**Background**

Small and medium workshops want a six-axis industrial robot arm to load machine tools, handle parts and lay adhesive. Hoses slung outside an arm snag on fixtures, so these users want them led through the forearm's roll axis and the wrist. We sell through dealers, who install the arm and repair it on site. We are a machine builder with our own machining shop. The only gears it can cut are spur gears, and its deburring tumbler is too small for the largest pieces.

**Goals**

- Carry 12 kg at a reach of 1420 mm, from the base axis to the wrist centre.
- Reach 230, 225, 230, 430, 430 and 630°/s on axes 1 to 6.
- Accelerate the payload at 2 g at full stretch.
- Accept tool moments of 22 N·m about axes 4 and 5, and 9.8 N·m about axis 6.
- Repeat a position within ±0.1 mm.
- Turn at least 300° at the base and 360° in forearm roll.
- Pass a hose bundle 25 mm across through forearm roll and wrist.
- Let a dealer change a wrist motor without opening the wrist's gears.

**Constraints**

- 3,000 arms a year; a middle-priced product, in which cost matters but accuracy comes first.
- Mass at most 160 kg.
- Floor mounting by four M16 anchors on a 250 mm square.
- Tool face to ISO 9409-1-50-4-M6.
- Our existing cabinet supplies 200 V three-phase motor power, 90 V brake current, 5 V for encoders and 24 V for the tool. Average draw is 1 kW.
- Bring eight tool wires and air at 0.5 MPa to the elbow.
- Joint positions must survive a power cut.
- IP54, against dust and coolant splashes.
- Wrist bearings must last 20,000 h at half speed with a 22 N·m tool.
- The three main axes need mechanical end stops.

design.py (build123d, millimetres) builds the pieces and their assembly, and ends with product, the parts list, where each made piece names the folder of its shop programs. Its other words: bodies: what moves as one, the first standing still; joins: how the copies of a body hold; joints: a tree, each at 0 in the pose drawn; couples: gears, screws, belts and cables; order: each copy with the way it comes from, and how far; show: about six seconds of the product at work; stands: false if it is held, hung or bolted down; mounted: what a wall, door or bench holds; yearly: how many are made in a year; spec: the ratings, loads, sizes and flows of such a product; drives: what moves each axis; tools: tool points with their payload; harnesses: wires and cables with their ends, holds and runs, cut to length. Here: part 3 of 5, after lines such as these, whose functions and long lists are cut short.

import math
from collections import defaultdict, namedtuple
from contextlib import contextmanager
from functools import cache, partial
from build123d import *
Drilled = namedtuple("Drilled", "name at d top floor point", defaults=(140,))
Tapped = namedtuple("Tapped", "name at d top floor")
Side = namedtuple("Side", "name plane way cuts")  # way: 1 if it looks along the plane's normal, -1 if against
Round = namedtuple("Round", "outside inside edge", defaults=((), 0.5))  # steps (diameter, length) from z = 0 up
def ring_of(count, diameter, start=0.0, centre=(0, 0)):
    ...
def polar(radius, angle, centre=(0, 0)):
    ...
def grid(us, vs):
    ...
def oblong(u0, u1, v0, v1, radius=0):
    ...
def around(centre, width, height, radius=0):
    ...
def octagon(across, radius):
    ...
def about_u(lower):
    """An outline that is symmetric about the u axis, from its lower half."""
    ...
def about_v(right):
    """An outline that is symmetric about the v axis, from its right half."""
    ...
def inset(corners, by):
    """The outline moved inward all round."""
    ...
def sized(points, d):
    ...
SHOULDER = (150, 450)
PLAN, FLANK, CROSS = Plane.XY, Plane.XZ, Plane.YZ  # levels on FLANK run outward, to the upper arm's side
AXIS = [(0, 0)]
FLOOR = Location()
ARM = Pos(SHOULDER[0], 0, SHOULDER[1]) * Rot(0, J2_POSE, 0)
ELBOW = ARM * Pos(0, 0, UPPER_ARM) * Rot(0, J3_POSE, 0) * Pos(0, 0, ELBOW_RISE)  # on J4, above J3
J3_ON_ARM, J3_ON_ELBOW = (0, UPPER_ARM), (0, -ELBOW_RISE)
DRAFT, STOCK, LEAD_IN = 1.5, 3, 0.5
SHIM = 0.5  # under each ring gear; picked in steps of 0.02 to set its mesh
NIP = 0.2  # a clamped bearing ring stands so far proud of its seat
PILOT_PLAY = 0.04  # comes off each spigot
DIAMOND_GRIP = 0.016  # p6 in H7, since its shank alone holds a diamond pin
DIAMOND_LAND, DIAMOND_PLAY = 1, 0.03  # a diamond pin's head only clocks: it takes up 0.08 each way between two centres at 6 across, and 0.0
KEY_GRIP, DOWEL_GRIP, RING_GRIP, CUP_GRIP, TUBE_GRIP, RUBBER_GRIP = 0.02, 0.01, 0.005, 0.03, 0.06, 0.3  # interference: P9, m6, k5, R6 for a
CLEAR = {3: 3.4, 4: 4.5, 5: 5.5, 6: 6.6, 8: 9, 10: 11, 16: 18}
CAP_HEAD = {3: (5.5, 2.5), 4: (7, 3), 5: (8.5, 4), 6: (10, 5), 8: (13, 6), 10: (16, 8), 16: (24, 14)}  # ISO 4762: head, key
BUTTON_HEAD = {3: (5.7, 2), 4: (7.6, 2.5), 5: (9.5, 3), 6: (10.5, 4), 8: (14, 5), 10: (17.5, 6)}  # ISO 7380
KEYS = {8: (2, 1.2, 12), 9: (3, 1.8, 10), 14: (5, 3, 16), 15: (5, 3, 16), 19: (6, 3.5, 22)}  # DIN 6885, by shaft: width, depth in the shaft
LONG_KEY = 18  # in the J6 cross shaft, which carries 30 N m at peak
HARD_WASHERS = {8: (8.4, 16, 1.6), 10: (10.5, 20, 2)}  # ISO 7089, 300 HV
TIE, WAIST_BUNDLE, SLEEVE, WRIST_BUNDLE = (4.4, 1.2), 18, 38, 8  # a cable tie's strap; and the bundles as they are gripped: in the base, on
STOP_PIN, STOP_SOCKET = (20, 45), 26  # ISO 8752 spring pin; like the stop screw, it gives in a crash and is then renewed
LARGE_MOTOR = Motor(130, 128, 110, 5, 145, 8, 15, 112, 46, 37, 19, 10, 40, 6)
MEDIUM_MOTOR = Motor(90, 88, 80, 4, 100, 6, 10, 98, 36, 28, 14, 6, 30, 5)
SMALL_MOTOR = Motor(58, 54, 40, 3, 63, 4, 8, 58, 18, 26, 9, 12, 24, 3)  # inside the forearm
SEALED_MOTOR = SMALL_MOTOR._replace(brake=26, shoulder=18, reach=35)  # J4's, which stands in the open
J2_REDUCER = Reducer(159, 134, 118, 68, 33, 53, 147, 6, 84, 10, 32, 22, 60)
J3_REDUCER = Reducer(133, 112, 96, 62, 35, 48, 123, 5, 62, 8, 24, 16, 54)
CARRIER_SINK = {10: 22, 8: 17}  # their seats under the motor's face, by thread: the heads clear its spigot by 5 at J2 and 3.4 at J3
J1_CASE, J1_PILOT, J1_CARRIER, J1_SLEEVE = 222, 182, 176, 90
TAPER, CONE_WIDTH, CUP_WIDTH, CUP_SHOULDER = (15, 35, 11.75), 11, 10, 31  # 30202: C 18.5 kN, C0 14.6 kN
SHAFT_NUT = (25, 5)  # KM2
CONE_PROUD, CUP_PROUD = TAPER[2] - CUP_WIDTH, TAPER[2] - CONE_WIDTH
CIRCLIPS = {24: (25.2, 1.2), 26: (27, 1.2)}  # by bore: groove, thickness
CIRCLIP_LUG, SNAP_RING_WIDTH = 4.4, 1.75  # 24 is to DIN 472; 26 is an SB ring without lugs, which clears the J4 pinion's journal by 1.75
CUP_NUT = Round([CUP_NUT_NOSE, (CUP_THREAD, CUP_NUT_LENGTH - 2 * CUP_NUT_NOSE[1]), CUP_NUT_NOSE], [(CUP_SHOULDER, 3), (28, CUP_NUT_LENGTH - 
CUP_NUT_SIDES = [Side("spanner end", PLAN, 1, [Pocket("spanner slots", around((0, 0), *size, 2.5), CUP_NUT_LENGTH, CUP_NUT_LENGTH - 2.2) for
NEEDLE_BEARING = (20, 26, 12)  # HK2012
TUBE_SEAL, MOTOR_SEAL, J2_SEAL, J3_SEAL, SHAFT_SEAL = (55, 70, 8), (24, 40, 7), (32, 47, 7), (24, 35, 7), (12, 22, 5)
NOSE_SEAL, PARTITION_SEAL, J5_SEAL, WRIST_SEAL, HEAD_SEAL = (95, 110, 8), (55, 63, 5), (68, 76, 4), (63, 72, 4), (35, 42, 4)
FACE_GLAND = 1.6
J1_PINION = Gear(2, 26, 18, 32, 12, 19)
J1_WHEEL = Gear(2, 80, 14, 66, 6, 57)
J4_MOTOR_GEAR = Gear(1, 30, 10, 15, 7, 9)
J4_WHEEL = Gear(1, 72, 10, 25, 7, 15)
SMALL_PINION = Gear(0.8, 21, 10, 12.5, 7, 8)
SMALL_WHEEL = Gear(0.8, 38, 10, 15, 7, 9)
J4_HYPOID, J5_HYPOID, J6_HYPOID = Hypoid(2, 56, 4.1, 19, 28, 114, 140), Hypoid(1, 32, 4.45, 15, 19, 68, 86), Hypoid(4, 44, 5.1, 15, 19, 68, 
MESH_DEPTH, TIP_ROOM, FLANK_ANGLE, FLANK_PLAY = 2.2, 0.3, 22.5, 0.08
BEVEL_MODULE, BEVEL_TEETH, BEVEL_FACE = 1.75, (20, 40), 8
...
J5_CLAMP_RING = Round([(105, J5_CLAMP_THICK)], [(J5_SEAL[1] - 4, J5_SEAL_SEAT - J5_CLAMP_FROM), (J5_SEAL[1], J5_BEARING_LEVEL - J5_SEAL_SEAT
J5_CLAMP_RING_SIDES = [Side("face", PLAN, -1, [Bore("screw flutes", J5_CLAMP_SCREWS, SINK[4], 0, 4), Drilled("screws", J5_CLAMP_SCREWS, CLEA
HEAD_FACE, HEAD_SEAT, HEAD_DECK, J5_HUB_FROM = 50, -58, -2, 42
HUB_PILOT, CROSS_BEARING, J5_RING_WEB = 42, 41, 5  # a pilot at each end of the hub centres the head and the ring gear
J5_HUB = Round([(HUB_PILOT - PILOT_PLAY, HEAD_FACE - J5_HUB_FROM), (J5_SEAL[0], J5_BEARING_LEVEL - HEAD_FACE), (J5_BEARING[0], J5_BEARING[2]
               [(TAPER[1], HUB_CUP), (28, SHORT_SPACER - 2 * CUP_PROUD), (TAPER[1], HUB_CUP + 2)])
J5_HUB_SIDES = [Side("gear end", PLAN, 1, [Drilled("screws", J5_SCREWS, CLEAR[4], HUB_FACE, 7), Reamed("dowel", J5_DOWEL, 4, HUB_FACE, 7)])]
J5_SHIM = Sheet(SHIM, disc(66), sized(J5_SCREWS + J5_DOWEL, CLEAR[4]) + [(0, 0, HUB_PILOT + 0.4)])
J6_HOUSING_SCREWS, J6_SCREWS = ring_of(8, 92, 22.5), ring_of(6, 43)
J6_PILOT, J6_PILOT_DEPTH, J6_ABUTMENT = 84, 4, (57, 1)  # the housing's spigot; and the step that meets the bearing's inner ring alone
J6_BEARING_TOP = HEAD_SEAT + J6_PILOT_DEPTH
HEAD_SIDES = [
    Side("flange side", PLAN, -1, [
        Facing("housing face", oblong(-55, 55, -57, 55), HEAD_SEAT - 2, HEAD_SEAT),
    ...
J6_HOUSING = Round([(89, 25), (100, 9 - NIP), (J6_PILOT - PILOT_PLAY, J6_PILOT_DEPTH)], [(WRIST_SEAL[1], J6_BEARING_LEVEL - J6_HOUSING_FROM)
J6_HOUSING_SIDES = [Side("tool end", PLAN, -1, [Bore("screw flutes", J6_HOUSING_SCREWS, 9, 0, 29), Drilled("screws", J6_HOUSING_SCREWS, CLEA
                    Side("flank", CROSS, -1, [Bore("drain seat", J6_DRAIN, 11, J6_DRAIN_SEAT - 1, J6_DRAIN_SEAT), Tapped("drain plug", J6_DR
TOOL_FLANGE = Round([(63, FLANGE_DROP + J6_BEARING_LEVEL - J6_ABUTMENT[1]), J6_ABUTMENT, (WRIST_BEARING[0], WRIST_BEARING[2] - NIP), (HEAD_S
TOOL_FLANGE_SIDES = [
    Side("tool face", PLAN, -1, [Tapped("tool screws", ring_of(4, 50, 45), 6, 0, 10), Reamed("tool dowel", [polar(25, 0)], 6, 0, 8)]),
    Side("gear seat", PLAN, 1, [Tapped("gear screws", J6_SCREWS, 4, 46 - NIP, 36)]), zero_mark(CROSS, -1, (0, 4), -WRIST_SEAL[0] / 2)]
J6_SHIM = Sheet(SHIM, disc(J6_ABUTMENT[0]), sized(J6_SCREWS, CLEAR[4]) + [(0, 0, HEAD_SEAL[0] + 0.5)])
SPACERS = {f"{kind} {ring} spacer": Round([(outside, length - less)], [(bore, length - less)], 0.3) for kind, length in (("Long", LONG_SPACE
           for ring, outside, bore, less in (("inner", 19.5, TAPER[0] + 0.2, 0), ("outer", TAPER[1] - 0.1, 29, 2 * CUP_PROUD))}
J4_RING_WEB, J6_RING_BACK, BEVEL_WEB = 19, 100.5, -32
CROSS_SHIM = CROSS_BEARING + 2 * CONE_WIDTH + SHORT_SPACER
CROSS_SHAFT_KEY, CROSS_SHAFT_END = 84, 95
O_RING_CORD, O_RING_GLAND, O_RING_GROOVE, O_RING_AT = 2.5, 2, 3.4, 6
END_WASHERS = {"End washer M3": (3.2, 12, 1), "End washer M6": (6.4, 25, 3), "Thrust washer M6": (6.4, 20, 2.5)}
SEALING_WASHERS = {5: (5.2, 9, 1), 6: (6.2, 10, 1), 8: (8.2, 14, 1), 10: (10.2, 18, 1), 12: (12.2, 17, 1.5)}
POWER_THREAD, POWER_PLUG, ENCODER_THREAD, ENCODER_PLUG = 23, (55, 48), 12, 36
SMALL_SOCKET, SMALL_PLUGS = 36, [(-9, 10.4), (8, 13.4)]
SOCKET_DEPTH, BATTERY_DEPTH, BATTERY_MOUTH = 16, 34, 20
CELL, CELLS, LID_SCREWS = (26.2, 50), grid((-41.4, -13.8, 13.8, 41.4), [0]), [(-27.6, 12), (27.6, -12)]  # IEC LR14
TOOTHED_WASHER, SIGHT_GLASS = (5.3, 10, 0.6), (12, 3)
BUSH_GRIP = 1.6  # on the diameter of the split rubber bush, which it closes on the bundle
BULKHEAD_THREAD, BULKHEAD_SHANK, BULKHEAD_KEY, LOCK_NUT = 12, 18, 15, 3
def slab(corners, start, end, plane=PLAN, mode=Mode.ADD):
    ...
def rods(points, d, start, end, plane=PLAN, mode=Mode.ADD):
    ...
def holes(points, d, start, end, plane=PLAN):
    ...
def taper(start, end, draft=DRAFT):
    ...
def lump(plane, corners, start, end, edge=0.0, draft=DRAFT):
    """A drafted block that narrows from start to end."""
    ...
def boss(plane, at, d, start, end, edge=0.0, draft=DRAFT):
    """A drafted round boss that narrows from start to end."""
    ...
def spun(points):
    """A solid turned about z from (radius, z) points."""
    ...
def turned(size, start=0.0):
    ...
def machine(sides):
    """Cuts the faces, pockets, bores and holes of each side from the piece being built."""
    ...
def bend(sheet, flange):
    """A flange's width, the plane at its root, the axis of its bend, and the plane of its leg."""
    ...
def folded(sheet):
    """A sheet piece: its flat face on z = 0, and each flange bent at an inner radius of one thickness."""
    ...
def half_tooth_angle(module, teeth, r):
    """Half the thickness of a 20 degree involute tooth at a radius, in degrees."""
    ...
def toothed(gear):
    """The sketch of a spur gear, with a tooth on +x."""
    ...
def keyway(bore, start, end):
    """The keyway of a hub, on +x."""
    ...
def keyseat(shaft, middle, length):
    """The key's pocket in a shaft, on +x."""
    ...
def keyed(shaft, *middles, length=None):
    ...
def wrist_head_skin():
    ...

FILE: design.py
@cache
def wrist_head_room():
    return spun([(0, HEAD_SEAT - 2), (34.5, HEAD_SEAT - 2), (33, -12), (16.5, -12), (16, HEAD_DECK), (0, HEAD_DECK)])


def make_wrist_head():
    with BuildPart() as head:
        add(wrist_head_skin())
        add(wrist_head_room(), mode=Mode.SUBTRACT)
        machine(HEAD_SIDES)
    return head.part


# ================================================================ turned, milled, moulded and hobbed pieces
def turned_piece(size, sides=()):
    with BuildPart() as piece:
        add(turned(size))
        machine(sides)
    return piece.part


def end_threads(size, d, depth, ways=(1, -1)):
    length = sum(step for _, step in size.outside)
    return [Side("end", PLAN, way, [Tapped("end screw", AXIS, d, length * (way > 0), length * (way > 0) - way * depth)]) for way in ways]


GUARD_POST_SIDES = [Side("flank", CROSS, 1, [Drilled("tommy bar hole", [(0, 140)], 4, 6, -7)])]
GUARD_POST_ENDS = end_threads(GUARD_POST, 6, 12)


def shaft_keys(size):
    """Where a drive shaft's keys lie, by the diameter that carries them."""
    return {SMALL_MOTOR.shaft: SHAFT_TAIL / 2, SMALL_PINION.bore: sum(step for _, step in size.outside) - PINION_LENGTH / 2}


def shaft_end(size):
    return end_threads(size, 3, 8, [1])


def shaft_keyseats(size):
    return [Side("keyseats", CROSS, 1, [keyseat(d, middle, KEYS[d][2]) for d, middle in shaft_keys(size).items()])]


def make_cable_tube():
    return turned_piece(CABLE_TUBE, CABLE_TUBE_SIDES)

def make_tube_bush():
    return turned_piece(TUBE_BUSH)


def make_standpipe():
    return turned_piece(STANDPIPE)


def make_j4_spindle():
    return turned_piece(J4_SPINDLE, J4_SPINDLE_SIDES)


def make_partition():
    return turned_piece(PARTITION, PARTITION_SIDES)


def make_guard_post():
    return turned_piece(GUARD_POST, GUARD_POST_ENDS + GUARD_POST_SIDES)


def make_j4_pipe():
    return turned_piece(J4_PIPE, J4_PIPE_SIDES)


def make_j5_drive_shaft():
    return turned_piece(J5_SHAFT, shaft_end(J5_SHAFT) + shaft_keyseats(J5_SHAFT))


def make_j6_drive_shaft():
    return turned_piece(J6_SHAFT, shaft_end(J6_SHAFT) + shaft_keyseats(J6_SHAFT))


def make_j5_hub():
    return turned_piece(J5_HUB, J5_HUB_SIDES)


def make_j6_housing():
    return turned_piece(J6_HOUSING, J6_HOUSING_SIDES)


def make_tool_flange():
    return turned_piece(TOOL_FLANGE, TOOL_FLANGE_SIDES)


def make_cup_nut():
    return turned_piece(CUP_NUT, CUP_NUT_SIDES)


def make_j5_clamp_ring():
    return turned_piece(J5_CLAMP_RING, J5_CLAMP_RING_SIDES)


def make_long_inner_spacer():
    return turned_piece(SPACERS["Long inner spacer"])


def make_long_outer_spacer():
    return turned_piece(SPACERS["Long outer spacer"])


def make_short_inner_spacer():
    return turned_piece(SPACERS["Short inner spacer"])


def make_short_outer_spacer():
    return turned_piece(SPACERS["Short outer spacer"])


def motor_bracket_skin():
    return lump(CROSS, MOTOR_BRACKET, -1, BRACKET_THICK)


def make_motor_bracket():
    with BuildPart() as bracket:
        add(motor_bracket_skin())
        machine(MOTOR_BRACKET_SIDES)
    return bracket.part


def stop_cap_room():
    with BuildPart() as room:
        add(lump(FLANK, J3_LUG, STOP_CAP_RIM, J3_LUG_END, 1))
        add(boss(FLANK, J3_STOP[0], 5.4, J3_LUG_END, J3_LUG_END - STOP_CAP_WALL))
    return room.part


def make_stop_cap():
    with BuildPart() as cap:
        add(lump(FLANK, inset(J3_LUG, -STOP_CAP_WALL), STOP_CAP_RIM, J3_LUG_END - STOP_CAP_WALL, 3))
        add(stop_cap_room(), mode=Mode.SUBTRACT)
    return cap.part


def curved_wall(radius, root, tip, angles):
    """A drafted wall of a liner, inside a radius and between two angles."""
    lean, (start, end) = taper(root, tip, 1), angles
    ring = spun([(radius - LINER_WALL, root), (radius, root), (radius - lean, tip), (radius - LINER_WALL + lean, tip)])
    return ring & lump(PLAN, inset(sized(AXIS + [polar(2 * radius, angle) for angle in (start, (start + end) / 2, end)], 0), 0.05), root, tip, 0, 1)


def make_coil_liner():
    face, back, heads = COIL_GAP / 2, COIL_GAP / 2 + LINER_WALL, [math.degrees(math.atan2(v, u)) - LINER_TURN for u, v in PARTITION_SCREWS]
    with BuildPart() as liner:
        add(make_washer(LINER_BORE, 2 * LINER_RADIUS, LINER_WALL).moved(Pos(0, 0, face)))
        fillet(liner.edges().filter_by(GeomType.CIRCLE).group_by(SortBy.RADIUS)[0].sort_by(Axis.Z)[0], 1.5)
        add([curved_wall(LINER_RADIUS, face, -face, angles) for angles in LINER_RIMS])
        with BuildSketch(Plane.XY.offset(face)):
            with BuildLine(mode=Mode.PRIVATE) as rib:
                CenterArc((0, 0), LINER_RADIUS - 1.5 * LINER_WALL - WRIST_BUNDLE, LINER_GRIP[0], LINER_GRIP[1] - LINER_GRIP[0])
            SlotArc(rib.edge(), LINER_WALL)
        extrude(amount=0.5 - COIL_GAP, taper=1)
        add([curved_wall(LINER_RADIUS - 3.5, back, COIL_DEPTH / 2, (head + 3.2, head + 56.8)) for head in heads])  # feet, keyed between the partition's screws
        roots = liner.edges().filter_by(Plane.XY).filter_by_position(Axis.Z, face - 0.1, back + 0.1)
        fillet([edge for edge in roots if LINER_BORE < math.hypot((edge @ 0.5).X, (edge @ 0.5).Y) < LINER_RADIUS - 1.5], LINER_WALL / 4)
    return liner.part


def gear_blank(gear):
    return Round([(gear.module * (gear.teeth + 2), gear.width), (gear.hub, gear.hub_length)], [(gear.bore, gear.width + gear.hub_length)], 0.3)


def spur_gear(gear):
    with BuildPart() as wheel:
        add(turned(gear_blank(gear)))
        extrude(toothed(gear), gear.width + gear.hub_length, mode=Mode.INTERSECT)
        keyway(gear.bore, 0, gear.width + gear.hub_length)
    return wheel.part


def make_j1_pinion():
    return spur_gear(J1_PINION)


def make_wrist_pinion():
    return spur_gear(SMALL_PINION)


def make_wrist_gear():
    return spur_gear(SMALL_WHEEL)


def make_j4_motor_gear():
    return spur_gear(J4_MOTOR_GEAR)


def make_j4_gear():
    return spur_gear(J4_WHEEL)


def make_j1_centre_gear():
    with BuildPart() as wheel:
        add(turned(J1_WHEEL_BLANK))
        extrude(toothed(J1_WHEEL), 30, mode=Mode.INTERSECT)
        machine(J1_WHEEL_SIDES)
    return wheel.part


# ================================================================ sheet pieces and the board
def drilled_sheet(sheet, sides):
    with BuildPart() as plate:
        add(folded(sheet))
        machine(sides)
    return plate.part


def make_socket_plate():
    return drilled_sheet(SOCKET_PLATE, SOCKET_PLATE_SIDES)


def make_floor_plate():
    return folded(FLOOR_PLATE)


def make_floor_gasket():
    return folded(FLOOR_GASKET)


def make_socket_gasket():
    return folded(SOCKET_GASKET)


def make_base_tie_bracket():
    return folded(BASE_BRACKET)


def make_guard_flap():
    return folded(GUARD_FLAP)


def make_loop_tie_bracket():
    return folded(LOOP_BRACKET)


def make_turret_guard():
    return folded(TURRET_GUARD)


def make_arm_cable_cover():
    return folded(ARM_COVER)


def make_clamp_plate():
    return folded(CLAMP_PLATE)


def make_motor_guard():
    return folded(MOTOR_GUARD)


def make_entry_plate():
    return folded(ENTRY_PLATE)


def make_entry_gasket():
    return folded(ENTRY_GASKET)


def make_elbow_cover():
    return folded(ELBOW_COVER)


def make_elbow_gasket():
    return folded(ELBOW_GASKET)


def make_j4_clamp_ring():
    return drilled_sheet(J4_CLAMP_RING, J4_CLAMP_RING_SIDES)


def make_forearm_gasket():
    return folded(FOREARM_GASKET)


def make_wrist_gasket():
    return folded(WRIST_GASKET)


def make_panel_gasket():
    return folded(PANEL_GASKET)


def make_partition_gasket():
    return folded(PARTITION_GASKET)


def make_j4_shim():
    return folded(J4_SHIM)


def make_j5_shim():
    return folded(J5_SHIM)


def make_j6_shim():
    return folded(J6_SHIM)


def make_battery_board():
    with BuildPart() as board:
        slab(around((0, 0), *BOARD_SIZE[:2]), 0, BOARD_SIZE[2])
        holes(BOARD_HOLES, 3.2, 0, BOARD_SIZE[2])
    return board.part


# ================================================================ bought parts
def hexagon(across, start, end, mode=Mode.ADD):
    slab(sized(ring_of(6, across / math.cos(math.pi / 6)), 0), start, end, mode=mode)


def make_cap_screw(d, length):
    head, key = CAP_HEAD[d]
    tip = min(0.12 * d, 0.6)
    with BuildPart() as screw:
        add(spun([(0, -length), (d / 2 - tip, -length), (d / 2, tip - length), (d / 2, 0), (head / 2, 0), (head / 2, 0.9 * d), (head / 2 - 0.09 * d, d), (0, d)]))
        hexagon(key, 0.45 * d, d, Mode.SUBTRACT)
    return screw.part


def make_button_screw(d, length):
    head, key = BUTTON_HEAD[d]
    tip, high = min(0.12 * d, 0.6), 0.55 * d
    with BuildPart() as screw:
        add(spun([(0, -length), (d / 2 - tip, -length), (d / 2, tip - length), (d / 2, 0), (head / 2, 0), (head / 2, 0.15 * high), (0.43 * head, 0.5 * high), (0.33 * head, 0.8 * high), (0.6 * key, high), (0, high)]))
        hexagon(key, 0.4 * high, high, Mode.SUBTRACT)
    return screw.part


def make_set_screw(d, length):
    with BuildPart() as screw:
        add(turned(Round([(d, length)]), -length))
        hexagon(d / 2, -0.4 * d, 0, Mode.SUBTRACT)
    return screw.part


def make_stop_pin():
    d, length = STOP_PIN
    with BuildPart() as pin:
        add(turned(Round([(d + TUBE_GRIP, length)], [(d - 8, length)], 1)))
        slab(oblong(0, d, -0.5, 0.5), 0, length, mode=Mode.SUBTRACT)
    return pin.part


def make_oil_plug():
    d, height = SIGHT_GLASS
    with BuildPart() as plug:
        add(turned(Round([(10, 6), (21, 1.5)], (), 0.4), -6))
        hexagon(17, 1.5, 1.5 + height)
        holes(AXIS, d, 1.5, 1.5 + height)
        holes(AXIS, 6, -6, 1.5)
    return plug.part


def make_oil_window():
    return turned(Round([SIGHT_GLASS]), 1.5)


def make_eye_bolt():
    with BuildPart() as eye:
        add(turned(Round([(10, 17), (25, 6)], (), 1), -17))
        with Locations((0, 0, 24)):
            Torus(17.5, 5, rotation=(90, 0, 0))
    return eye.part


def make_dowel(d, length):
    return turned(Round([(d + DOWEL_GRIP, length)], (), 0.4))


def make_diamond_pin(d, length):
    """A round shank, and a head that is relieved to two lands, on +y and -y."""
    land, flank = (DIAMOND_LAND / 2, math.sqrt((d - DIAMOND_PLAY) ** 2 - DIAMOND_LAND ** 2) / 2, 0), (0.4 * d, 0.15 * d, 0)
    with BuildPart() as pin:
        add(turned(Round([(d + DIAMOND_GRIP, length / 2), (d - DIAMOND_PLAY, length / 2)], (), 0.4)))
        for turn in (0, 180):
            slab(about_u([(d, d, 0), (DIAMOND_LAND / 2, d, 0), land, flank]), length / 2, length, Plane(Rot(0, 0, turn)), Mode.SUBTRACT)
    return pin.part


def make_washer(bore, outside, thickness):
    return turned(Round([(outside, thickness)], [(bore, thickness)], 0))


def make_key(width, length):
    with BuildPart() as key:
        slab(around((0, 0), width, length, width / 2), 0, width, CROSS)
    return key.part


def make_circlip(bore):
    groove, thickness = CIRCLIPS[bore]
    with BuildPart() as clip:
        rods(AXIS, groove, 0, thickness)
        holes([(0.5, 0)], groove - 4.2, 0, thickness)
        slab(oblong(0, bore, -4.5, 4.5), 0, thickness, mode=Mode.SUBTRACT)
        lugs = [polar((groove - CIRCLIP_LUG) / 2 - 0.05, angle) for angle in (-28, 28)]
        rods(lugs, CIRCLIP_LUG - 0.1, 0, thickness)
        holes(lugs, 2, 0, thickness)
    return clip.part


def make_snap_ring(bore):
    groove, thickness = CIRCLIPS[bore]
    with BuildPart() as ring:
        add(make_washer(groove - 2 * SNAP_RING_WIDTH, groove, thickness))
        slab(oblong(0, bore, -2.5, 2.5), 0, thickness, mode=Mode.SUBTRACT)
    return ring.part


def make_taper_cone():
    """With its rollers and cage; its back face is z = 0."""
    bore = (TAPER[0] - RING_GRIP) / 2
    return spun([(bore + 0.5, 0), (13.5, 0), (13.5, CONE_PROUD), (11.5, CONE_WIDTH), (bore + 0.3, CONE_WIDTH), (bore, CONE_WIDTH - 0.3), (bore, 0.5)])


def make_taper_cup():
    outside, back = (TAPER[1] + RING_GRIP) / 2, TAPER[2]
    return spun([(13.6, CONE_PROUD), (outside - 0.3, CONE_PROUD), (outside, CONE_PROUD + 0.3), (outside, back - 0.5), (outside - 0.5, back), (11.6, back), (11.6, CONE_WIDTH)])


def make_shaft_nut():
    d, height = SHAFT_NUT
    with BuildPart() as nut:
        add(turned(Round([(d, height)], [(TAPER[0], height)])))
        with PolarLocations(d / 2, 4):
            Box(4, 4, 2 * height, mode=Mode.SUBTRACT)
    return nut.part


def make_coupling(oldham):
    """Keyed at both ends: an Oldham coupling's hubs and disc, or a rigid one's two shells and their screws."""
    d, length = COUPLING
    with BuildPart() as coupling:
        add(turned(Round([(d, OLDHAM_HUB), (d - 2, length - 2 * OLDHAM_HUB), (d, OLDHAM_HUB)] if oldham else [COUPLING], [(SMALL_MOTOR.shaft, length)])))
        if oldham:
            holes(AXIS, OLDHAM_BORE, OLDHAM_HUB, length - OLDHAM_HUB)
        keyway(SMALL_MOTOR.shaft, 0, length)
        holes(grid([8] if oldham else (-8, 8), (5, length - 5)), 5.5, 4, d, CROSS)
    return coupling.part


def make_v_ring():
    """Stretched onto the pipe by 1 mm; the cover bends its lip back by 0.6."""
    shaft, (outside, width) = (PIPE[0] - 1) / 2, V_RING
    return spun([(shaft, 0), (outside / 2, 0), (outside / 2, 4), (shaft + 1.8, 4.5), (outside / 2, width), (outside / 2 - 0.6, width + 0.6), (shaft, 4.5)])


def make_inner_ring(size, share=0.32):
    bore, outside, width = size
    return turned(Round([(bore + share * (outside - bore), width)], [(bore - RING_GRIP, width)], 0.2))


def make_outer_ring(size, share=0.32):
    bore, outside, width = size
    return turned(Round([(outside + RING_GRIP, width)], [(bore + share * (outside - bore) + 0.2, width)], 0.3))


def make_needle_bearing():
    bore, outside, width = NEEDLE_BEARING
    return turned(Round([(outside, width)], [(bore + PILOT_PLAY, width)]))


def make_lip_seal(size):
    shaft, outside, width = size[0] / 2, (size[1] + RUBBER_GRIP) / 2, size[2]
    wall = (outside - shaft) / 4
    return spun([(shaft + 0.4, 0), (outside, 0), (outside, width), (outside - wall, width), (outside - wall, wall), (shaft + wall + 0.4, wall), (shaft + wall, 0.9 * width), (shaft + 0.4, 0.9 * width), (shaft - 0.1, 0.7 * width)])


def make_sealing_cap():
    d, width = SEALING_CAP
    with BuildPart() as cap:
        add(turned(Round([(d + 1.5 * RUBBER_GRIP, width)])))
        holes(AXIS, d - 2, 0, width - 1)
    return cap.part


def make_o_ring(bore, cord):
    with BuildPart() as ring:
        Torus((bore + cord) / 2, cord / 2)
    return ring.part


def motor_section(motor):
    """Octagonal, so that a key passes to the flange screws."""
    return octagon(motor.body, 4)


def make_stator(motor):
    with BuildPart() as stator:
        slab(around((0, 0), motor.side, motor.side, motor.side / 10), 0, motor.flange)
        slab(motor_section(motor), motor.flange, motor.stator)
        add(turned(Round([(motor.pilot - PILOT_PLAY, motor.spigot + 1)]), -motor.spigot))
        holes(ring_of(4, motor.circle, 45), CLEAR[motor.screw], 0, motor.flange)
        holes(AXIS, motor.shaft + 5.1, -motor.spigot, motor.flange)
        holes(AXIS, motor.side / 2 + 1, motor.flange, motor.stator)
        if motor is LARGE_MOTOR:
            holes(AXIS, MOTOR_SEAL[1], -motor.spigot, MOTOR_SEAL[2] - motor.spigot)
        if motor is SMALL_MOTOR:
            slab(oblong(motor.body / 2 - 8, motor.body / 2 + 10, -17, 17), SMALL_SOCKET - 14, SMALL_SOCKET)
            for v, width in SMALL_PLUGS:
                slab(around((motor.body / 2 + 5, v), 7.4, width), SMALL_SOCKET - 7, SMALL_SOCKET, mode=Mode.SUBTRACT)
    return stator.part


def make_rotor(motor):
    journal = motor.shaft + 5
    with BuildPart() as rotor:
        add(turned(Round([(motor.shaft, motor.reach - motor.shoulder - 0.2), (journal, motor.shoulder + motor.flange + 0.1), (motor.side / 2, motor.stator - motor.flange - 0.2),
                          (journal, motor.brake - 8), (0.6 * motor.side, 4), (motor.shaft, 12)]), 0.2 - motor.reach))
        machine(keyed(motor.shaft, key_level(motor)))
        holes(AXIS, motor.end_screw, -motor.reach, 3.2 * motor.end_screw - motor.reach)
    return rotor.part


def key_level(motor):
    return -(motor.reach + motor.shoulder) / 2


def power_socket(motor):
    return Pos(motor.body / 2, 0, motor.stator + motor.brake - 15) * Rot(0, 90, 0)


def power_thread(motor):
    return ENCODER_THREAD if motor is SEALED_MOTOR else POWER_THREAD


def encoder_socket(motor):
    return Pos(0.34 * motor.side + 4, 0, motor.stator + motor.brake + motor.cap - 10) * Rot(0, 108, 0)


def make_brake(motor):
    top = motor.stator + motor.brake
    with BuildPart() as brake:
        slab(motor_section(motor), motor.stator, top)
        holes(AXIS, motor.shaft + 5.1, motor.stator, top)
        holes(AXIS, 0.6 * motor.side + 2, top - 8.3, top)
        if motor is not SMALL_MOTOR:
            rods(AXIS, power_thread(motor), 0, 10, Plane(power_socket(motor)))
    return brake.part


def make_encoder(motor):
    foot = motor.stator + motor.brake
    with BuildPart() as encoder:
        if motor is SMALL_MOTOR:
            add(lump(PLAN, octagon(46, 6), foot, foot + motor.cap, 3, 4))
        else:
            add(lump(PLAN, motor_section(motor), foot, foot + 7, 1.5, 6))
            add(lump(PLAN, octagon(0.72 * motor.side, 14), foot + 7, foot + motor.cap, 3, 10))
            for angle in (45, 90, 135):
                add(lump(Plane(Rot(0, 0, angle)), around((0, 0), 0.82 * motor.side, 0.1 * motor.side, 0.04 * motor.side), foot + 7, foot + motor.cap - 9, 1, 6))
            rods(AXIS, 16, -14, 0, Plane(encoder_socket(motor)))
            rods(AXIS, ENCODER_THREAD, 0, 8, Plane(encoder_socket(motor)))
        holes(AXIS, motor.shaft + 0.2, foot, foot + 9)
    return encoder.part


def make_power_plug():
    with BuildPart() as plug:
        add(turned(Round([(28, 20), (21, POWER_PLUG[0] - 20)], (), 1)))
        with Locations(Pos(-12, 0, POWER_PLUG[0]) * Rot(0, 90, 0)):
            add(turned(Round([(24, 36), (29, 18), (32, POWER_PLUG[1] - 42)], (), 2)))
        holes(AXIS, POWER_THREAD, 0, 11)
    return plug.part


def make_encoder_plug():
    with BuildPart() as plug:
        add(turned(Round([(17, 12), (15, 16), (11, ENCODER_PLUG - 28)], (), 1)))
        holes(AXIS, ENCODER_THREAD, 0, 11)
    return plug.part


def grooved_pilot(d, length):
    return [(d - PILOT_PLAY, O_RING_AT - O_RING_GROOVE / 2), (d - 2 * O_RING_GLAND, O_RING_GROOVE), (d - PILOT_PLAY, length - O_RING_AT - O_RING_GROOVE / 2)]


def make_j1_reducer_carrier():
    with BuildPart() as carrier:
        add(turned(Round([(J1_CARRIER - PILOT_PLAY, 6.5), (170, 14.4), (150, 34), (170, 13)], [(57, 41.9), (J1_SLEEVE + 0.1, 26)])))
        holes(J1_CARRIER_SCREWS, 10, 0, 18)
        holes(J1_DOWEL, 6, 0, 9)
        holes(J1_OUTLET, 8, 0, 68)
    return carrier.part


def make_j1_reducer_case():
    face = TURRET_SEAT - CARRIER_SEAT
    with BuildPart() as case:
        add(turned(Round([(J1_CASE, face - 7), *grooved_pilot(J1_PILOT, 18)], [(170.1, 14), (150.1, 33.8), (170.1, 12.2)]), 7))
        holes(J1_CASE_SCREWS, 8, face - 18, face)
    return case.part


def make_j1_reducer_input():
    face = J1_WHEEL_LEVEL - CARRIER_SEAT
    with BuildPart() as sleeve:
        add(turned(Round([(J1_SLEEVE, face - 42), (66 - PILOT_PLAY, 3.5)], [(57, face - 38.5)]), 42))
        holes(J1_WHEEL_SCREWS, 5, face - 14, face)
    return sleeve.part


def make_reducer_carrier(size):
    with BuildPart() as carrier:
        add(turned(Round([(size.carrier - PILOT_PLAY, 17.9), (size.stem + 3, 28.2), (size.carrier - PILOT_PLAY, size.length - 46.1)], [(size.stem + 0.2, size.length - 14), (size.carrier - 30, 14)])))
        holes(carrier_screws(size), size.carrier_screw, 0, 17.5)
        holes(carrier_dowel(size), 6, 0, 9)
    return carrier.part


def make_reducer_case(size):
    with BuildPart() as case:
        add(turned(Round([(size.case, size.flange_from - 5), (size.flange, size.flange_to - size.flange_from), *grooved_pilot(size.case, 13)],
                         [(size.carrier + 0.1, 13), (size.stem + 3.1, 28), (size.carrier + 0.1, size.flange_to - 33)]), 5))
        holes(ring_of(16, size.case_circle, 11.25), CLEAR[size.case_screw], size.flange_from, size.flange_to)
    return case.part


def make_reducer_input(size, motor, ear):
    """The input gear, from the shoulder of the motor's shaft to the reducer's planets."""
    start = motor.shoulder - ear + 3
    socket = start + motor.reach - motor.shoulder
    with BuildPart() as gear:
        add(turned(Round([(size.sleeve, -1 - start), (size.stem, size.input_to + 1)], [(motor.shaft, socket - start), (CLEAR[motor.end_screw], size.input_to - socket)]), start))
        keyway(motor.shaft, start, socket - 2)
    return gear.part


def half_thread(pair, r):
    """Half the width of a pinion's thread at a radius."""
    return pair.pitch / 4 + ((pair.head - MESH_DEPTH) / 2 - r) * math.tan(math.radians(FLANK_ANGLE))

def gap_flanks(pair, radius, depth):
    """The two angles between which a ring is cut away, at a radius and a depth, as its pinion's thread rolls through it."""
    above, angles = pair.head / 2 - MESH_DEPTH + depth, []
    reach = math.sqrt((pair.head / 2 + TIP_ROOM + FLANK_PLAY) ** 2 - above ** 2)
    for beside in (reach * k / 20 for k in range(-20, 21)):
        along = -math.sqrt(radius ** 2 - (pair.offset + beside) ** 2)
        turned_by = along + pair.starts * pair.pitch * math.atan2(-above, beside) / math.tau
        width = half_thread(pair, math.hypot(above, beside)) + FLANK_PLAY
        angles += [math.degrees(math.atan2(pair.offset + beside, along)) + 360 * (turned_by + side * width) / pair.pitch / pair.teeth for side in (-1, 1)]
    return min(angles), max(angles)


def hypoid_ring(pair, blank):
    """A ring gear with the tips of its teeth on z = 0."""
    radii = [pair.inner / 2 - 0.5 + (pair.outer - pair.inner + 2) * k / 8 for k in range(5)]
    with BuildPart() as gap:
        for depth in (-0.1, MESH_DEPTH / 2, MESH_DEPTH + TIP_ROOM):
            with BuildSketch(PLAN.offset(-depth)):
                with BuildLine():
                    flanks = [Spline(*[polar(r, gap_flanks(pair, r, depth)[side]) for r in radii]) for side in (0, 1)]
                    for end in (0, 1):
                        Line(flanks[0] @ end, flanks[1] @ end)
                make_face()
        loft()
    with BuildPart() as ring:
        add(turned(blank, -sum(length for _, length in blank.outside)))
        with PolarLocations(0, pair.teeth):
            add(gap.part, mode=Mode.SUBTRACT)
    return ring.part


def make_j4_hypoid_ring():
    height = J4_BEARING_LEVEL - J4_GEAR_FACE
    with BuildPart() as ring:
        add(hypoid_ring(J4_HYPOID, Round([(95, 14 - SHIM), (J4_HYPOID.outer, height - 14)], [(PARTITION_SEAL[0] + PILOT_PLAY, J4_RING_WEB - SHIM), (J4_HYPOID.inner, height - J4_RING_WEB)])))
        holes(J4_SCREWS, CLEAR[6], -height, 0, Plane(Rot(0, 0, DRIVE_SLANT)))
    return ring.part


def make_j5_hypoid_ring():
    height = J5_TEETH - J5_GEAR_LEVEL
    with BuildPart() as ring:
        add(hypoid_ring(J5_HYPOID, Round([(J5_SEAL[0], 1.5 - SHIM), (J5_SHOULDER[0] - 2, 3.1), (J5_HYPOID.outer, height - 4.6)],
                                         [(HUB_PILOT, J5_RING_WEB - SHIM), (59, 2), (J5_HYPOID.inner, height - J5_RING_WEB - 2)], 0.3)))
        holes(J5_SCREWS, CLEAR[4], -height, 0)
        holes(J5_DOWEL, 4, -height, 0)
    return ring.part


def make_j6_hypoid_ring():
    rim, recess, hub = J6_RING_BACK - J6_TEETH, J6_RING_BACK - CROSS_SHAFT_END, CROSS_SHAFT_END - CROSS_SHIM - SHIM
    with BuildPart() as ring:
        add(hypoid_ring(J6_HYPOID, Round([(J6_HYPOID.outer, rim)], [(26, 4), (J6_HYPOID.inner, rim - 4)], 0.3)))
        add(turned(Round([(32, recess + 4), (25, hub - 4)], [(21, recess), (TAPER[0], hub)], 0.3), -rim))
        keyway(TAPER[0], -rim, hub)
    return ring.part


def hypoid_pinion(pair, steps, tip, thread, key, key_at):
    """Its axis is z, and z = 0 is where it would pass the ring's axis; steps run from its tail to its thread."""
    crest, root, lead = pair.head / 2, pair.head / 2 - MESH_DEPTH - TIP_ROOM, pair.starts * pair.pitch
    start, step = tip - thread, 360 / pair.starts

    def flank(r, middle, side):
        return polar(r, middle + side * 360 * half_thread(pair, r) / lead)

    with BuildSketch(PLAN.offset(start)) as section:
        with BuildLine():
            for middle in (step * k - 360 * start / lead for k in range(pair.starts)):
                for side in (-1, 1):
                    Spline(*[flank(root + (crest - root) * k / 8, middle, side) for k in range(9)])
                ThreePointArc(flank(crest, middle, -1), polar(crest, middle), flank(crest, middle, 1))
                ThreePointArc(flank(root, middle, 1), polar(root, middle + step / 2), flank(root, middle + step, -1))
        make_face()
    with BuildPart() as pinion:
        add(turned(Round(steps, (), 0.4), start - sum(length for _, length in steps)))
        machine(keyed(key, key_at))
        add(Solid.extrude_linear_with_rotation(section.sketch.face(), (0, 0, start), (0, 0, thread), -360 * thread / lead))
    return pinion.part


def make_j4_hypoid_pinion():
    steps = [(TAPER[0], J4_NUT + SHAFT_NUT[1] + 0.5 - J4_GEAR_LEVEL), (NEEDLE_BEARING[0], J4_GEAR_LEVEL - 68)]
    return hypoid_pinion(J4_HYPOID, steps, -47, 21, J4_WHEEL.bore, -J4_GEAR_LEVEL - 8.5)


def make_wrist_hypoid_pinion(pair):
    steps = [(SMALL_WHEEL.bore, 17 - NIP), (TAPER[0], PINION_COLLAR - WRIST_GEAR - 17), (19.5, 3), (16, PINION_TIP - 17 - PINION_COLLAR - 3)]
    with BuildPart() as pinion:
        add(hypoid_pinion(pair, steps, PINION_TIP, 17, SMALL_WHEEL.bore, WRIST_GEAR + 8.5))
        holes(AXIS, 3, WRIST_GEAR, WRIST_GEAR + 10)
    return pinion.part


def bevel_gear(teeth, mate, body):
    """A straight bevel gear with its apex at the origin; body is the rest of its section, from the heel round to the toe."""
    cone, slant = math.degrees(math.atan2(teeth, mate)), BEVEL_MODULE * math.hypot(teeth, mate) / 2
    back = slant * teeth / mate  # the radius of the back cone, on which the teeth are involute
    generator, toe = Rot(0, cone, 0), 1 - BEVEL_FACE / slant
    blank = [(generator * Pos(share * height * BEVEL_MODULE, 0, share * slant)).position for share, height in ((toe, -1.4), (toe, 1), (1, 1), (1, -1.4))]
    count = 2 * back / BEVEL_MODULE
    flank = [polar(r, 180 / count - half_tooth_angle(BEVEL_MODULE, count, r), (-back, 0)) for r in (back + BEVEL_MODULE * k for k in (-1.25, -0.6, 0, 0.6, 1.15))]
    with BuildPart() as gap:
        for share in (toe - 0.03, 1.03):
            with BuildSketch(Plane(generator).offset(share * slant)):
                with BuildLine():
                    flanks = [Spline(*[(share * u, side * share * v) for u, v in flank]) for side in (-1, 1)]
                    for end in (0, 1):
                        Line(flanks[0] @ end, flanks[1] @ end)
                make_face()
        loft()
    with BuildPart() as gear:
        add(spun([(corner.X, corner.Z) for corner in blank] + body))
        with PolarLocations(0, teeth, 180 / teeth * (teeth > mate)):
            add(gap.part, mode=Mode.SUBTRACT)
    return gear.part


def make_j6_bevel_pinion():
    with BuildPart() as pinion:
        add(bevel_gear(*BEVEL_TEETH, [(10, 38.5), (10, CROSS_BEARING), (0, CROSS_BEARING), (0, 28.7)]))
        add(turned(Round([(TAPER[0], CROSS_SHAFT_END - NIP - 40)], (), 0.4), 40))
        machine(keyed(TAPER[0], CROSS_SHAFT_KEY, length=LONG_KEY))
        holes(AXIS, 6, CROSS_SHAFT_END - 16, CROSS_SHAFT_END)
    return pinion.part


def make_j6_bevel_ring():
    foot, bore = -J6_BEARING_TOP - SHIM, (HEAD_SEAL[0] + PILOT_PLAY) / 2
    with BuildPart() as ring:
        add(bevel_gear(*BEVEL_TEETH[::-1], [(31, 24), (31, foot - 2.5), (J6_ABUTMENT[0] / 2, foot), (bore + LEAD_IN, foot), (bore, foot - LEAD_IN), (bore, -BEVEL_WEB), (26.9, -BEVEL_WEB)]))
        holes(J6_SCREWS, CLEAR[4], foot, -BEVEL_WEB)
    return ring.part


def earth_lug(pitch):
    return (pitch - SOCKET_CUTOUT[0] - EARTH_LUG[0]) / 2 - 1


def make_earth_bar():
    """Its wires go in along z, each under a clamp screw of its own."""
    length, width, depth = EARTH_BAR_SIZE
    ways = [EARTH_PITCH * (k - (EARTH_WAYS - 1) / 2) for k in range(EARTH_WAYS)]
    with BuildPart() as bar:
        slab(around((0, 0), length, width), 0, depth)
        rods(grid(ways, [depth - 3.5]), 5.5, width / 2, width / 2 + 3, FLANK)
        holes(grid(ways, [0]), 4.5, 1, depth)
        holes(EARTH_BAR_HOLES, CLEAR[5], 0, depth)
    return bar.part


def make_panel_socket(pitch):
    with BuildPart() as socket:
        slab(around((0, 0), pitch + 10, 43, 4), 0, 4)
        slab(around((0, 0), pitch - 10, 43, 5), 4, 25)
        slab(around((0, 0), pitch - SOCKET_CUTOUT[0] - 1, SOCKET_CUTOUT[1] - 1, 3), -SOCKET_DEPTH, 0)
        slab(around((earth_lug(pitch), 0), *EARTH_LUG[:2]), -SOCKET_DEPTH - EARTH_LUG[2], -SOCKET_DEPTH)
        holes([(earth_lug(pitch), 0)], 4.5, -SOCKET_DEPTH - EARTH_LUG[2], -SOCKET_DEPTH + 3)
        slab(around((0, 0), pitch - 18, 35, 3), 12, 25, mode=Mode.SUBTRACT)
        holes(grid([(k - 3) * pitch / 10 for k in range(7)], [5 * k - 12.5 for k in range(6)]), 2.5, 4, 12)
        holes(grid((-pitch / 2, pitch / 2), (-SOCKET_PITCH / 2, SOCKET_PITCH / 2)), CLEAR[4], 0, 4)
        for way in (-1, 1):  # the two levers, upright
            pivot = way * (pitch / 2 - 20)
            rods([(pivot, 8)], 6, -28.5, 28.5, FLANK)
            slab([(24, 3, 0), (27, 3, 0), (27, 44, 4), (-27, 44, 4), (-27, 3, 0), (-24, 3, 0), (-24, 41, 1), (24, 41, 1)], pivot - 6, pivot + 6, CROSS)
    return socket.part


def make_air_fitting():
    with BuildPart() as fitting:
        add(turned(Round([(BULKHEAD_THREAD, BULKHEAD_SHANK + 12), (9, 2), (11, 2)], [(6, 13), (4, BULKHEAD_SHANK - 10), (6, 13)]), -BULKHEAD_SHANK))
        hexagon(BULKHEAD_KEY, 0, 5)
        holes(AXIS, 4, 0, 5)
    return fitting.part


def make_tool_socket():
    with BuildPart() as socket:
        add(turned(Round([(BULKHEAD_THREAD, BULKHEAD_SHANK), (14, 13)]), -BULKHEAD_SHANK))
        hexagon(BULKHEAD_KEY, 0, 4)
        add(turned(Round([(11, 9)], [(8.2, 9)], 0), 4), mode=Mode.SUBTRACT)
        holes(ring_of(7, 5.5) + AXIS, 1, 6, 13)
    return socket.part


def make_lock_nut():
    with BuildPart() as nut:
        hexagon(BULKHEAD_KEY, 0, LOCK_NUT)
        holes(AXIS, BULKHEAD_THREAD, 0, LOCK_NUT)
    return nut.part


def make_battery_box():
    with BuildPart() as box:
        slab(around((0, 0), BATTERY_PITCH + 12, 38, 5), 0, 4)
        slab(around((0, 0), BATTERY_CUTOUT[0] - 1, BATTERY_CUTOUT[1] - 1, 3), -BATTERY_DEPTH, BATTERY_MOUTH)
        holes(CELLS, 26.6, BATTERY_MOUTH - CELL[1], BATTERY_MOUTH)
        holes([(u, 0) for u, _ in BATTERY_FIXINGS], CLEAR[4], 0, 4)
        holes(LID_SCREWS, 3, BATTERY_MOUTH - 8, BATTERY_MOUTH)
    return box.part


def make_battery_lid():
    with BuildPart() as lid:
        add(lump(PLAN, around((0, 0), *BATTERY_CUTOUT, 3), 0, 3, 1))
        holes(LID_SCREWS, CLEAR[3], 0, 3)
    return lid.part


def make_cell():
    return turned(Round([(CELL[0], CELL[1] - 1.5), (7, 1.5)]))


def make_standoff():
    with BuildPart() as standoff:
        hexagon(5.5, 0, BOARD_LIFT)
        rods(AXIS, 3, -5, 0)
        holes(AXIS, 3, 2, BOARD_LIFT)
    return standoff.part


def make_grommet():
    return turned(Round([(21, 3), (18, ENTRY_PLATE.thickness), (26, 3)], [(WRIST_BUNDLE, 9)]), -3)


def make_waist_bush():
    """A cap with two skirts: one grips the bundle, and one the standpipe."""
    seat, length = WAIST_BUSH
    with BuildPart() as bush:
        add(turned(Round([(seat + BUSH_GRIP, length), (STANDPIPE_SEAT + 2, 3)], [(WAIST_BUNDLE, length + 3)], 1)))
        add(turned(Round([(seat - 6, length)], [(WAIST_BUNDLE + 8, length)], 1), -2), mode=Mode.SUBTRACT)
    return bush.part


def strap(loop):
    """A tie round an outline that passes two holes of a plate, whose outer face is z = 0."""
    width, thickness = TIE
    with BuildPart() as tie:
        slab(inset(loop, -thickness), -width / 2, width / 2, FLANK)
        slab(loop, -width / 2, width / 2, FLANK, Mode.SUBTRACT)
    return tie.part


def make_cable_tie(span, depth, radius):
    half = (span - TIE[1]) / 2
    return strap(about_v([(half, -depth, radius), (half, 0, 1)]))


def make_bundle_tie(bundle, plate):
    r, foot = bundle / 2, bundle / 2 * math.tan(math.pi / 8)
    return strap(about_v([(r, -plate - bundle, r - 0.1), (r, foot - plate - r, r - 0.1), (foot, -plate, 0), (foot, 0, 0)]))


def make_pipe_clip(pipe):
    """A band round a pipe on z, with an eye that leads a bundle across it."""
    eye = Plane(origin=(pipe / 2 + CLIP_REACH, 0, 0), x_dir=(1, 0, 0), z_dir=(0, *polar(1, CLIP_SLANT)))
    with BuildPart() as clip:
        rods(AXIS, pipe + 2.4, -4, 4)
        rods(AXIS, CLIP_EYE + 2.4, -3, 3, eye)
        holes(AXIS, pipe, -7, 7)
        holes(AXIS, CLIP_EYE, -9, 9, eye)
    return clip.part


# ================================================================ where each copy goes, in the order of assembly
PLACES, BODIES, JOINS, STEPS, NAMED = defaultdict(list), defaultdict(list), [], [[]], {}
SCREWS = {}


def on(frame, plane, points, level, way=1, turn=0.0):
    """Places on a plane of a link, with their z along the plane's normal (way 1) or against it."""
    return [frame * plane.location * Pos(*at, level) * Rot(0, 0, turn) * Rot(90 - 90 * way, 0, 0) for at in points]


def point(place, *at):
    return [round(v, 3) for v in (place * Pos(*at or (0, 0, 0))).position]


def toward(place, *way):
    return [round(v, 6) for v in (place * Pos(*way or (0, 0, 1))).position - place.position]


def copies(piece, body, places):
    names = [f"{piece}-{len(PLACES[piece]) + k + 1}" for k in range(len(places))]
    PLACES[piece] += places
    BODIES[body] += names
    return names


def step(names, way, travel):
    STEPS[-1].append({"put": names, "from": way, "travel": travel})


def screwed_in(pair, place):
    """The last step turns a hypoid pinion into its ring's teeth."""
    STEPS[-1][-1].update(lead=-pair.starts * pair.pitch, at=point(place))


def fit(piece, body, places, way=1, travel=40, **joined):
    """One step: copies come in along their own z (from above with way 1), and may be joined to another copy."""
    names = copies(piece, body, places)
    step(names, toward(places[0], *way) if isinstance(way, tuple) else toward(places[0], 0, 0, way), travel)
    JOINS.extend([name, other, how] for name in names for how, other in joined.items())
    return names[0]


@contextmanager
def aside(name, way=None, travel=None, path=None):
    """A sub-assembly that is built on the bench and then put in whole."""
    STEPS.append([])
    yield
    steps = STEPS.pop()
    STEPS[-1] += [{"group": name, "steps": steps}, {"put": ["@" + name], **({"path": path} if path else {"from": way, "travel": travel})}]


def screws(d, length, body, places, kind="Cap"):
    SCREWS[f"{kind} screw M{d}x{length}"] = f"ISO4762 M{d}x{length} 12.9" if kind == "Cap" else f"ISO7380 M{d}x{length}"
    return fit(f"{kind} screw M{d}x{length}", body, places, travel=length + 2)


def blanked(body, frame, sides):
    """Shuts the grease way of a casting."""
    side = next(side for side in sides if side.name == "grease way")
    fit("Blanking screw", body, on(frame, side.plane, side.cuts[0].at, side.cuts[0].top - side.way, side.way))


def diamond_pin(size, body, frame, plane, at, centre, level, seat, way=1):
    """Pressed in with its lands across the line to the pilot or round dowel that centres the joint."""
    fit(f"Diamond pin {size}", body, on(frame, plane, [at], level, way, math.degrees(math.atan2(at[1] - centre[1], at[0] - centre[0]))), press=seat)


def pin_pair(body, plane, points, face, seat, way=1):
    """A round dowel that centres a joint face, and a diamond pin that clocks it; both stand half out of their seat."""
    fit("Dowel 4x12", body, on(ELBOW, plane, points[1:], face - 6 * way, way), press=seat)
    diamond_pin("4x12", body, ELBOW, plane, *points, face - 6 * way, seat, way)


def end_screw(d, length, body, place, kind="End"):
    """A washer and screw that clamp what sits on a shaft's end."""
    fit(f"{kind} washer M{d}", body, [place], travel=5)
    screws(d, length, body, [place * Pos(0, 0, END_WASHERS[f"{kind} washer M{d}"][2])], "Button")


def sealed(d, body, places):
    """Lays a sealing washer at each place, and gives the places on top of them."""
    fit(f"Sealing washer M{d}", body, places, travel=5)
    return [place * Pos(0, 0, SEALING_WASHERS[d][2]) for place in places]


def key(shaft, body, place, seat, length=None):
    fit(f"Key {KEYS[shaft][0]}x{length or KEYS[shaft][2]}", body, [place * Pos(shaft / 2 - KEYS[shaft][1], 0, 0)], (1, 0, 0), 6, press=seat)


def bearing(kind, inner, outer, place, way=1, travel=40):
    """Both rings in one step; inner and outer are each a body and the copy that grips the ring, or None where it slides in."""
    rings = [copies(f"{kind} {ring} ring", body, [place])[0] for ring, (body, _) in (("inner", inner), ("outer", outer))]
    step(rings, toward(place, 0, 0, way), travel)
    JOINS.extend([ring, seat, "press"] for ring, (_, seat) in zip(rings, (inner, outer)) if seat)


def bearing_pair(spacer, length, inner, outer, place):
    """Two 30202 bearings, back to back, that a pair of spacers preloads; stacked along the place's z."""
    bearing("Bearing 30202", inner, outer, place, travel=length + 50)
    fit(f"{spacer} inner spacer", inner[0], [place * Pos(0, 0, CONE_WIDTH)], travel=length + 50)
    fit(f"{spacer} outer spacer", outer[0], [place * Pos(0, 0, TAPER[2])], travel=length + 50)
    bearing("Bearing 30202", inner, outer, place * Pos(0, 0, 2 * CONE_WIDTH + length) * Rot(180, 0, 0), -1, 50)


def pinion_place(pair, ring):
    return ring * CROSS.location * Pos(pair.offset, pair.head / 2 - MESH_DEPTH, 0)


def servo(axis, kind, motor, body, place, turn=0.0):
    """A servo motor with its brake and encoder, and the key in its shaft, which is turned so far."""
    shaft = place * Rot(0, 0, turn)
    parts = [copies(f"{kind} motor {part}", *((f"{axis} rotor", [shaft]) if part == "rotor" else (body, [place])))[0] for part in ("stator", "rotor", "brake", "encoder")]
    seal = copies("Large motor seal", body, on(place, PLAN, AXIS, MOTOR_SEAL[2] - motor.spigot, -1)) if motor is LARGE_MOTOR else []
    step(parts + seal, toward(place), motor.reach + 5)
    NAMED[axis] = dict(zip(("stator", "rotor", "brake", "encoder"), parts), place=place, shaft=shaft, motor=motor, body=body)
    key(motor.shaft, f"{axis} rotor", shaft * Pos(0, 0, key_level(motor)), parts[1])


def motor_gear(axis, piece):
    drive = NAMED[axis]
    end = drive["shaft"] * Pos(0, 0, -drive["motor"].reach)
    drive["gear"] = fit(piece, f"{axis} rotor", [end], -1)
    end_screw(drive["motor"].end_screw, 8 if drive["motor"] is SEALED_MOTOR else 16, f"{axis} rotor", end * Rot(180, 0, 0))


def plugs(axis):
    drive = NAMED[axis]
    drive["power plug"] = fit("J4 power plug" if drive["motor"] is SEALED_MOTOR else "Power plug", drive["body"], [drive["place"] * power_socket(drive["motor"])], travel=12)
    drive["encoder plug"] = fit("Encoder plug", drive["body"], [drive["place"] * encoder_socket(drive["motor"])], travel=10)


def bulkhead(end, piece, body, place, grip):
    """A fitting that passes through a sheet, with its lock nut behind."""
    NAMED[end] = {"on": fit(piece, body, [place]), "place": place}
    fit("Lock nut", body, [place * Pos(0, 0, -grip - LOCK_NUT)], -1, BULKHEAD_SHANK)


def tie(piece, body, places, plate):
    ties = copies(piece, body, places)
    STEPS[-1].append({"put": ties, "in_place": "tied"})
    JOINS.extend([each, plate, "tie"] for each in ties)


def on_flange(frame, sheet, ties, inside):
    """The places of the ties on a sheet's flange, with the bundle on one face of it or on the other."""
    return on(frame, bend(sheet, sheet.flanges[0])[-1], [(along, -out) for along, out in ties], 0 if inside else sheet.thickness, -1 if inside else 1)


def meshing(turn, gear, at, other, other_at):
    """How far the other gear is turned to mesh with one that is turned so far."""
    line = math.degrees(math.atan2(other_at[1] - at[1], other_at[0] - at[0]))
    return (line + 180 + 180 / other.teeth - (turn - line) * gear.teeth / other.teeth) % (360 / other.teeth)


UP, OUT, IN, AHEAD, BEHIND = [0, 0, 1], [0, -1, 0], [0, 1, 0], toward(ELBOW, 1, 0, 0), toward(ELBOW, -1, 0, 0)


CLIPS = {"Pipe clip": on(ELBOW, CROSS, AXIS, PIPE_CLIP[0], 1, PIPE_CLIP[1])[0], "Standpipe clip": on(FLOOR, PLAN, AXIS, STANDPIPE_CLIP[0], 1, STANDPIPE_CLIP[1])[0]}


def build_waist():
    fit("Base", "base", [FLOOR])
    with aside("cable tube", UP, 40):
        fit("Cable tube", "base", on(FLOOR, PLAN, AXIS, TUBE_SEAT))
        fit("Tube bush", "base", on(FLOOR, PLAN, AXIS, TUBE_SEAT - BUSH_COLLAR[1] - BUSH_SKIRT[1]), -1, press="Cable tube-1")
    screws(4, 10, "base", on(FLOOR, PLAN, TUBE_SCREWS, TUBE_SEAT + CABLE_TUBE.outside[0][1]), "Button")
    fit("Tube O-ring", "base", on(FLOOR, PLAN, AXIS, CARRIER_SEAT - 1.5), travel=150)
    diamond_pin("6x16", "base", FLOOR, PLAN, *J1_DOWEL, *AXIS, CARRIER_SEAT - 8, "Base-1")
    fit("Port O-ring", "base", on(FLOOR, PLAN, J1_OUTLET, CARRIER_SEAT - FACE_GLAND / 2))
    blanked("base", FLOOR, BASE_SIDES)
    seat = on(FLOOR, PLAN, AXIS, CARRIER_SEAT)
    wheel = Rot(0, 0, meshing(180, J1_PINION, J1_MOTOR, J1_WHEEL, (0, 0)))
    step(copies("J1 reducer carrier", "base", seat) + copies("J1 reducer case", "turret", seat) + copies("J1 reducer input", "J1 centre gear", [wheel * seat[0]]), UP, 160)
    screws(10, 25, "base", on(FLOOR, PLAN, J1_CARRIER_SCREWS, BASE_CEILING + 2, -1))
    fit("J1 O-ring", "turret", on(FLOOR, PLAN, AXIS, TURRET_SEAT + O_RING_AT), travel=100)
    fit("Stop pin", "base", on(FLOOR, PLAN, J1_STOP_PIN, BASE_TOP - STOP_SOCKET, 1, 90), press="Base-1")
    fit("J1 centre gear", "J1 centre gear", on(wheel, PLAN, AXIS, J1_WHEEL_LEVEL), travel=70)
    screws(5, 25, "J1 centre gear", on(wheel, PLAN, J1_WHEEL_SCREWS, J1_WHEEL_LEVEL + J1_WHEEL.width))
    bearing("Bearing 6812", ("J1 centre gear", "J1 centre gear-1"), ("turret", None), Pos(0, 0, J1_BEARING_LEVEL), travel=50)  # the turret slides over it, so no force passes its balls
    with aside("turret", UP, 140):
        fit("Turret", "turret", [FLOOR])
        fit("Tube seal", "turret", on(FLOOR, PLAN, AXIS, J1_SEAL_LEVEL + TUBE_SEAL[2], -1), travel=120, press="Turret-1")
    screws(8, 65, "turret", on(FLOOR, PLAN, J1_CASE_SCREWS, J1_CASE_SCREW_SEAT))
    fit("Motor O-ring", "turret", on(FLOOR, PLAN, [J1_MOTOR], MOTOR_GLAND + FACE_GLAND / 2))
    with aside("J1 motor", UP, 70):
        servo("J1", "Large", LARGE_MOTOR, "turret", on(FLOOR, PLAN, [J1_MOTOR], MOTOR_PAD, 1, 180)[0])
        motor_gear("J1", "J1 pinion")
    screws(8, 25, "turret", on(FLOOR, PLAN, ring_of(4, LARGE_MOTOR.circle, 45, J1_MOTOR), MOTOR_PAD + LARGE_MOTOR.flange))
    screws(8, 10, "turret", sealed(8, "turret", on(FLOOR, PLAN, J1_GREASE, HUMP_TOP)), "Button")
    screws(8, 10, "turret", sealed(8, "turret", on(FLOOR, FLANK, J1_DRAIN, J1_DRAIN_SEAT, -1)), "Button")
    fit("Eye bolt", "turret", on(FLOOR, PLAN, EYE, TURRET_DECK - 1, 1, 80) + on(FLOOR, PLAN, EAR_EYE, EAR_EYE_SEAT))
    blanked("turret", FLOOR, TURRET_SIDES)
    diamond_pin("6x16", "turret", FLOOR, FLANK, *carrier_dowel(J2_REDUCER, SHOULDER), SHOULDER, EAR_OUT - 11, "Turret-1")
    fit("Carrier O-ring", "turret", on(FLOOR, FLANK, [SHOULDER], EAR_OUT - 3 - FACE_GLAND / 2))


def ear_drive(axis, kind, motor, reducer, body, housing, frame, centre, inner, outer, turn, lengths):
    """Bolts an ear to its reducer's carrier, and fits the seal and the motor with the input gear."""
    d, circle = reducer.carrier_screw, carrier_screws(reducer, centre)
    fit(f"Hard washer M{d}", body, on(frame, FLANK, circle, inner + CARRIER_SINK[d], -1))
    screws(d, lengths[0], body, on(frame, FLANK, circle, inner + CARRIER_SINK[d] - HARD_WASHERS[d][2], -1))
    fit(f"{axis} input seal", body, on(frame, FLANK, [centre], inner + 18), -1, press=housing)
    with aside(f"{axis} motor", IN, 130):
        servo(axis, kind, motor, body, on(frame, FLANK, [centre], inner, -1, turn)[0])
        fit(f"{axis} reducer input", f"{axis} rotor", on(frame, FLANK, [centre], outer - 3, 1, turn))
        screws(motor.end_screw, lengths[1], f"{axis} rotor", sealed(motor.end_screw, f"{axis} rotor", on(frame, FLANK, [centre], outer - 3 + reducer.input_to)))
    screws(motor.screw, lengths[2], body, on(frame, FLANK, ring_of(4, motor.circle, 45, centre), inner - motor.flange, -1))


def build_arm():
    with aside("upper arm", OUT, 60):
        fit("Upper arm", "upper arm", [ARM])
        for axis, size, centre, circle, length, body, carrier in (("J2", J2_REDUCER, (0, 0), J2_CASE_SCREWS, 30, "turret", on(FLOOR, FLANK, [SHOULDER], EAR_OUT - 3)),
                                                                  ("J3", J3_REDUCER, J3_ON_ARM, J3_CASE_SCREWS, 25, "elbow", on(ELBOW, FLANK, [J3_ON_ELBOW], ELBOW_EAR_OUT - 3))):
            with aside(f"{axis} reducer", IN, 40):
                step(copies(f"{axis} reducer case", "upper arm", on(ARM, FLANK, [centre], ARM_SEAT - size.flange_to)) + copies(f"{axis} reducer carrier", body, carrier), IN, 40)
                fit(f"{axis} O-ring", "upper arm", on(ARM, FLANK, [centre], ARM_SEAT + O_RING_AT))
            screws(size.case_screw, length, "upper arm", on(ARM, FLANK, circle, ARM_SEAT - size.flange_to + size.flange_from, -1))
        fit("Stop cap", "upper arm", [ARM], (0, 1, 0))
        screws(5, 12, "upper arm", on(ARM, FLANK, J3_STOP, J3_LUG_END - STOP_CAP_WALL, -1), "Button")
    fit("Cap screw M16x80", "upper arm", on(ARM, FLANK, J2_STOP, STOP_LUG_TOP), travel=STOP_SCREW[1] + 2)
    screws(8, 10, "upper arm", sealed(8, "upper arm", on(ARM, FLANK, ARM_PLUGS, PLUG_SEAT)), "Button")
    ear_drive("J2", "Large", LARGE_MOTOR, J2_REDUCER, "turret", "Turret-1", FLOOR, SHOULDER, EAR_IN, EAR_OUT, 270, (40, 80, 30))
    with aside("elbow housing", IN, 60):
        fit("Elbow housing", "elbow", [ELBOW])
        diamond_pin("6x16", "elbow", ELBOW, FLANK, *carrier_dowel(J3_REDUCER, J3_ON_ELBOW), J3_ON_ELBOW, ELBOW_EAR_OUT - 11, "Elbow housing-1")
        fit("Carrier O-ring", "elbow", on(ELBOW, FLANK, [J3_ON_ELBOW], ELBOW_EAR_OUT - 3 - FACE_GLAND / 2))
        screws(10, 16, "elbow", on(ELBOW, FLANK, STOP_PAD_SCREW, STOP_PAD_TOP - 1), "Button")
        blanked("elbow", ELBOW, ELBOW_SIDES)
    ear_drive("J3", "Medium", MEDIUM_MOTOR, J3_REDUCER, "elbow", "Elbow housing-1", ELBOW, J3_ON_ELBOW, ELBOW_EAR_IN, ELBOW_EAR_OUT, 0, (35, 70, 25))
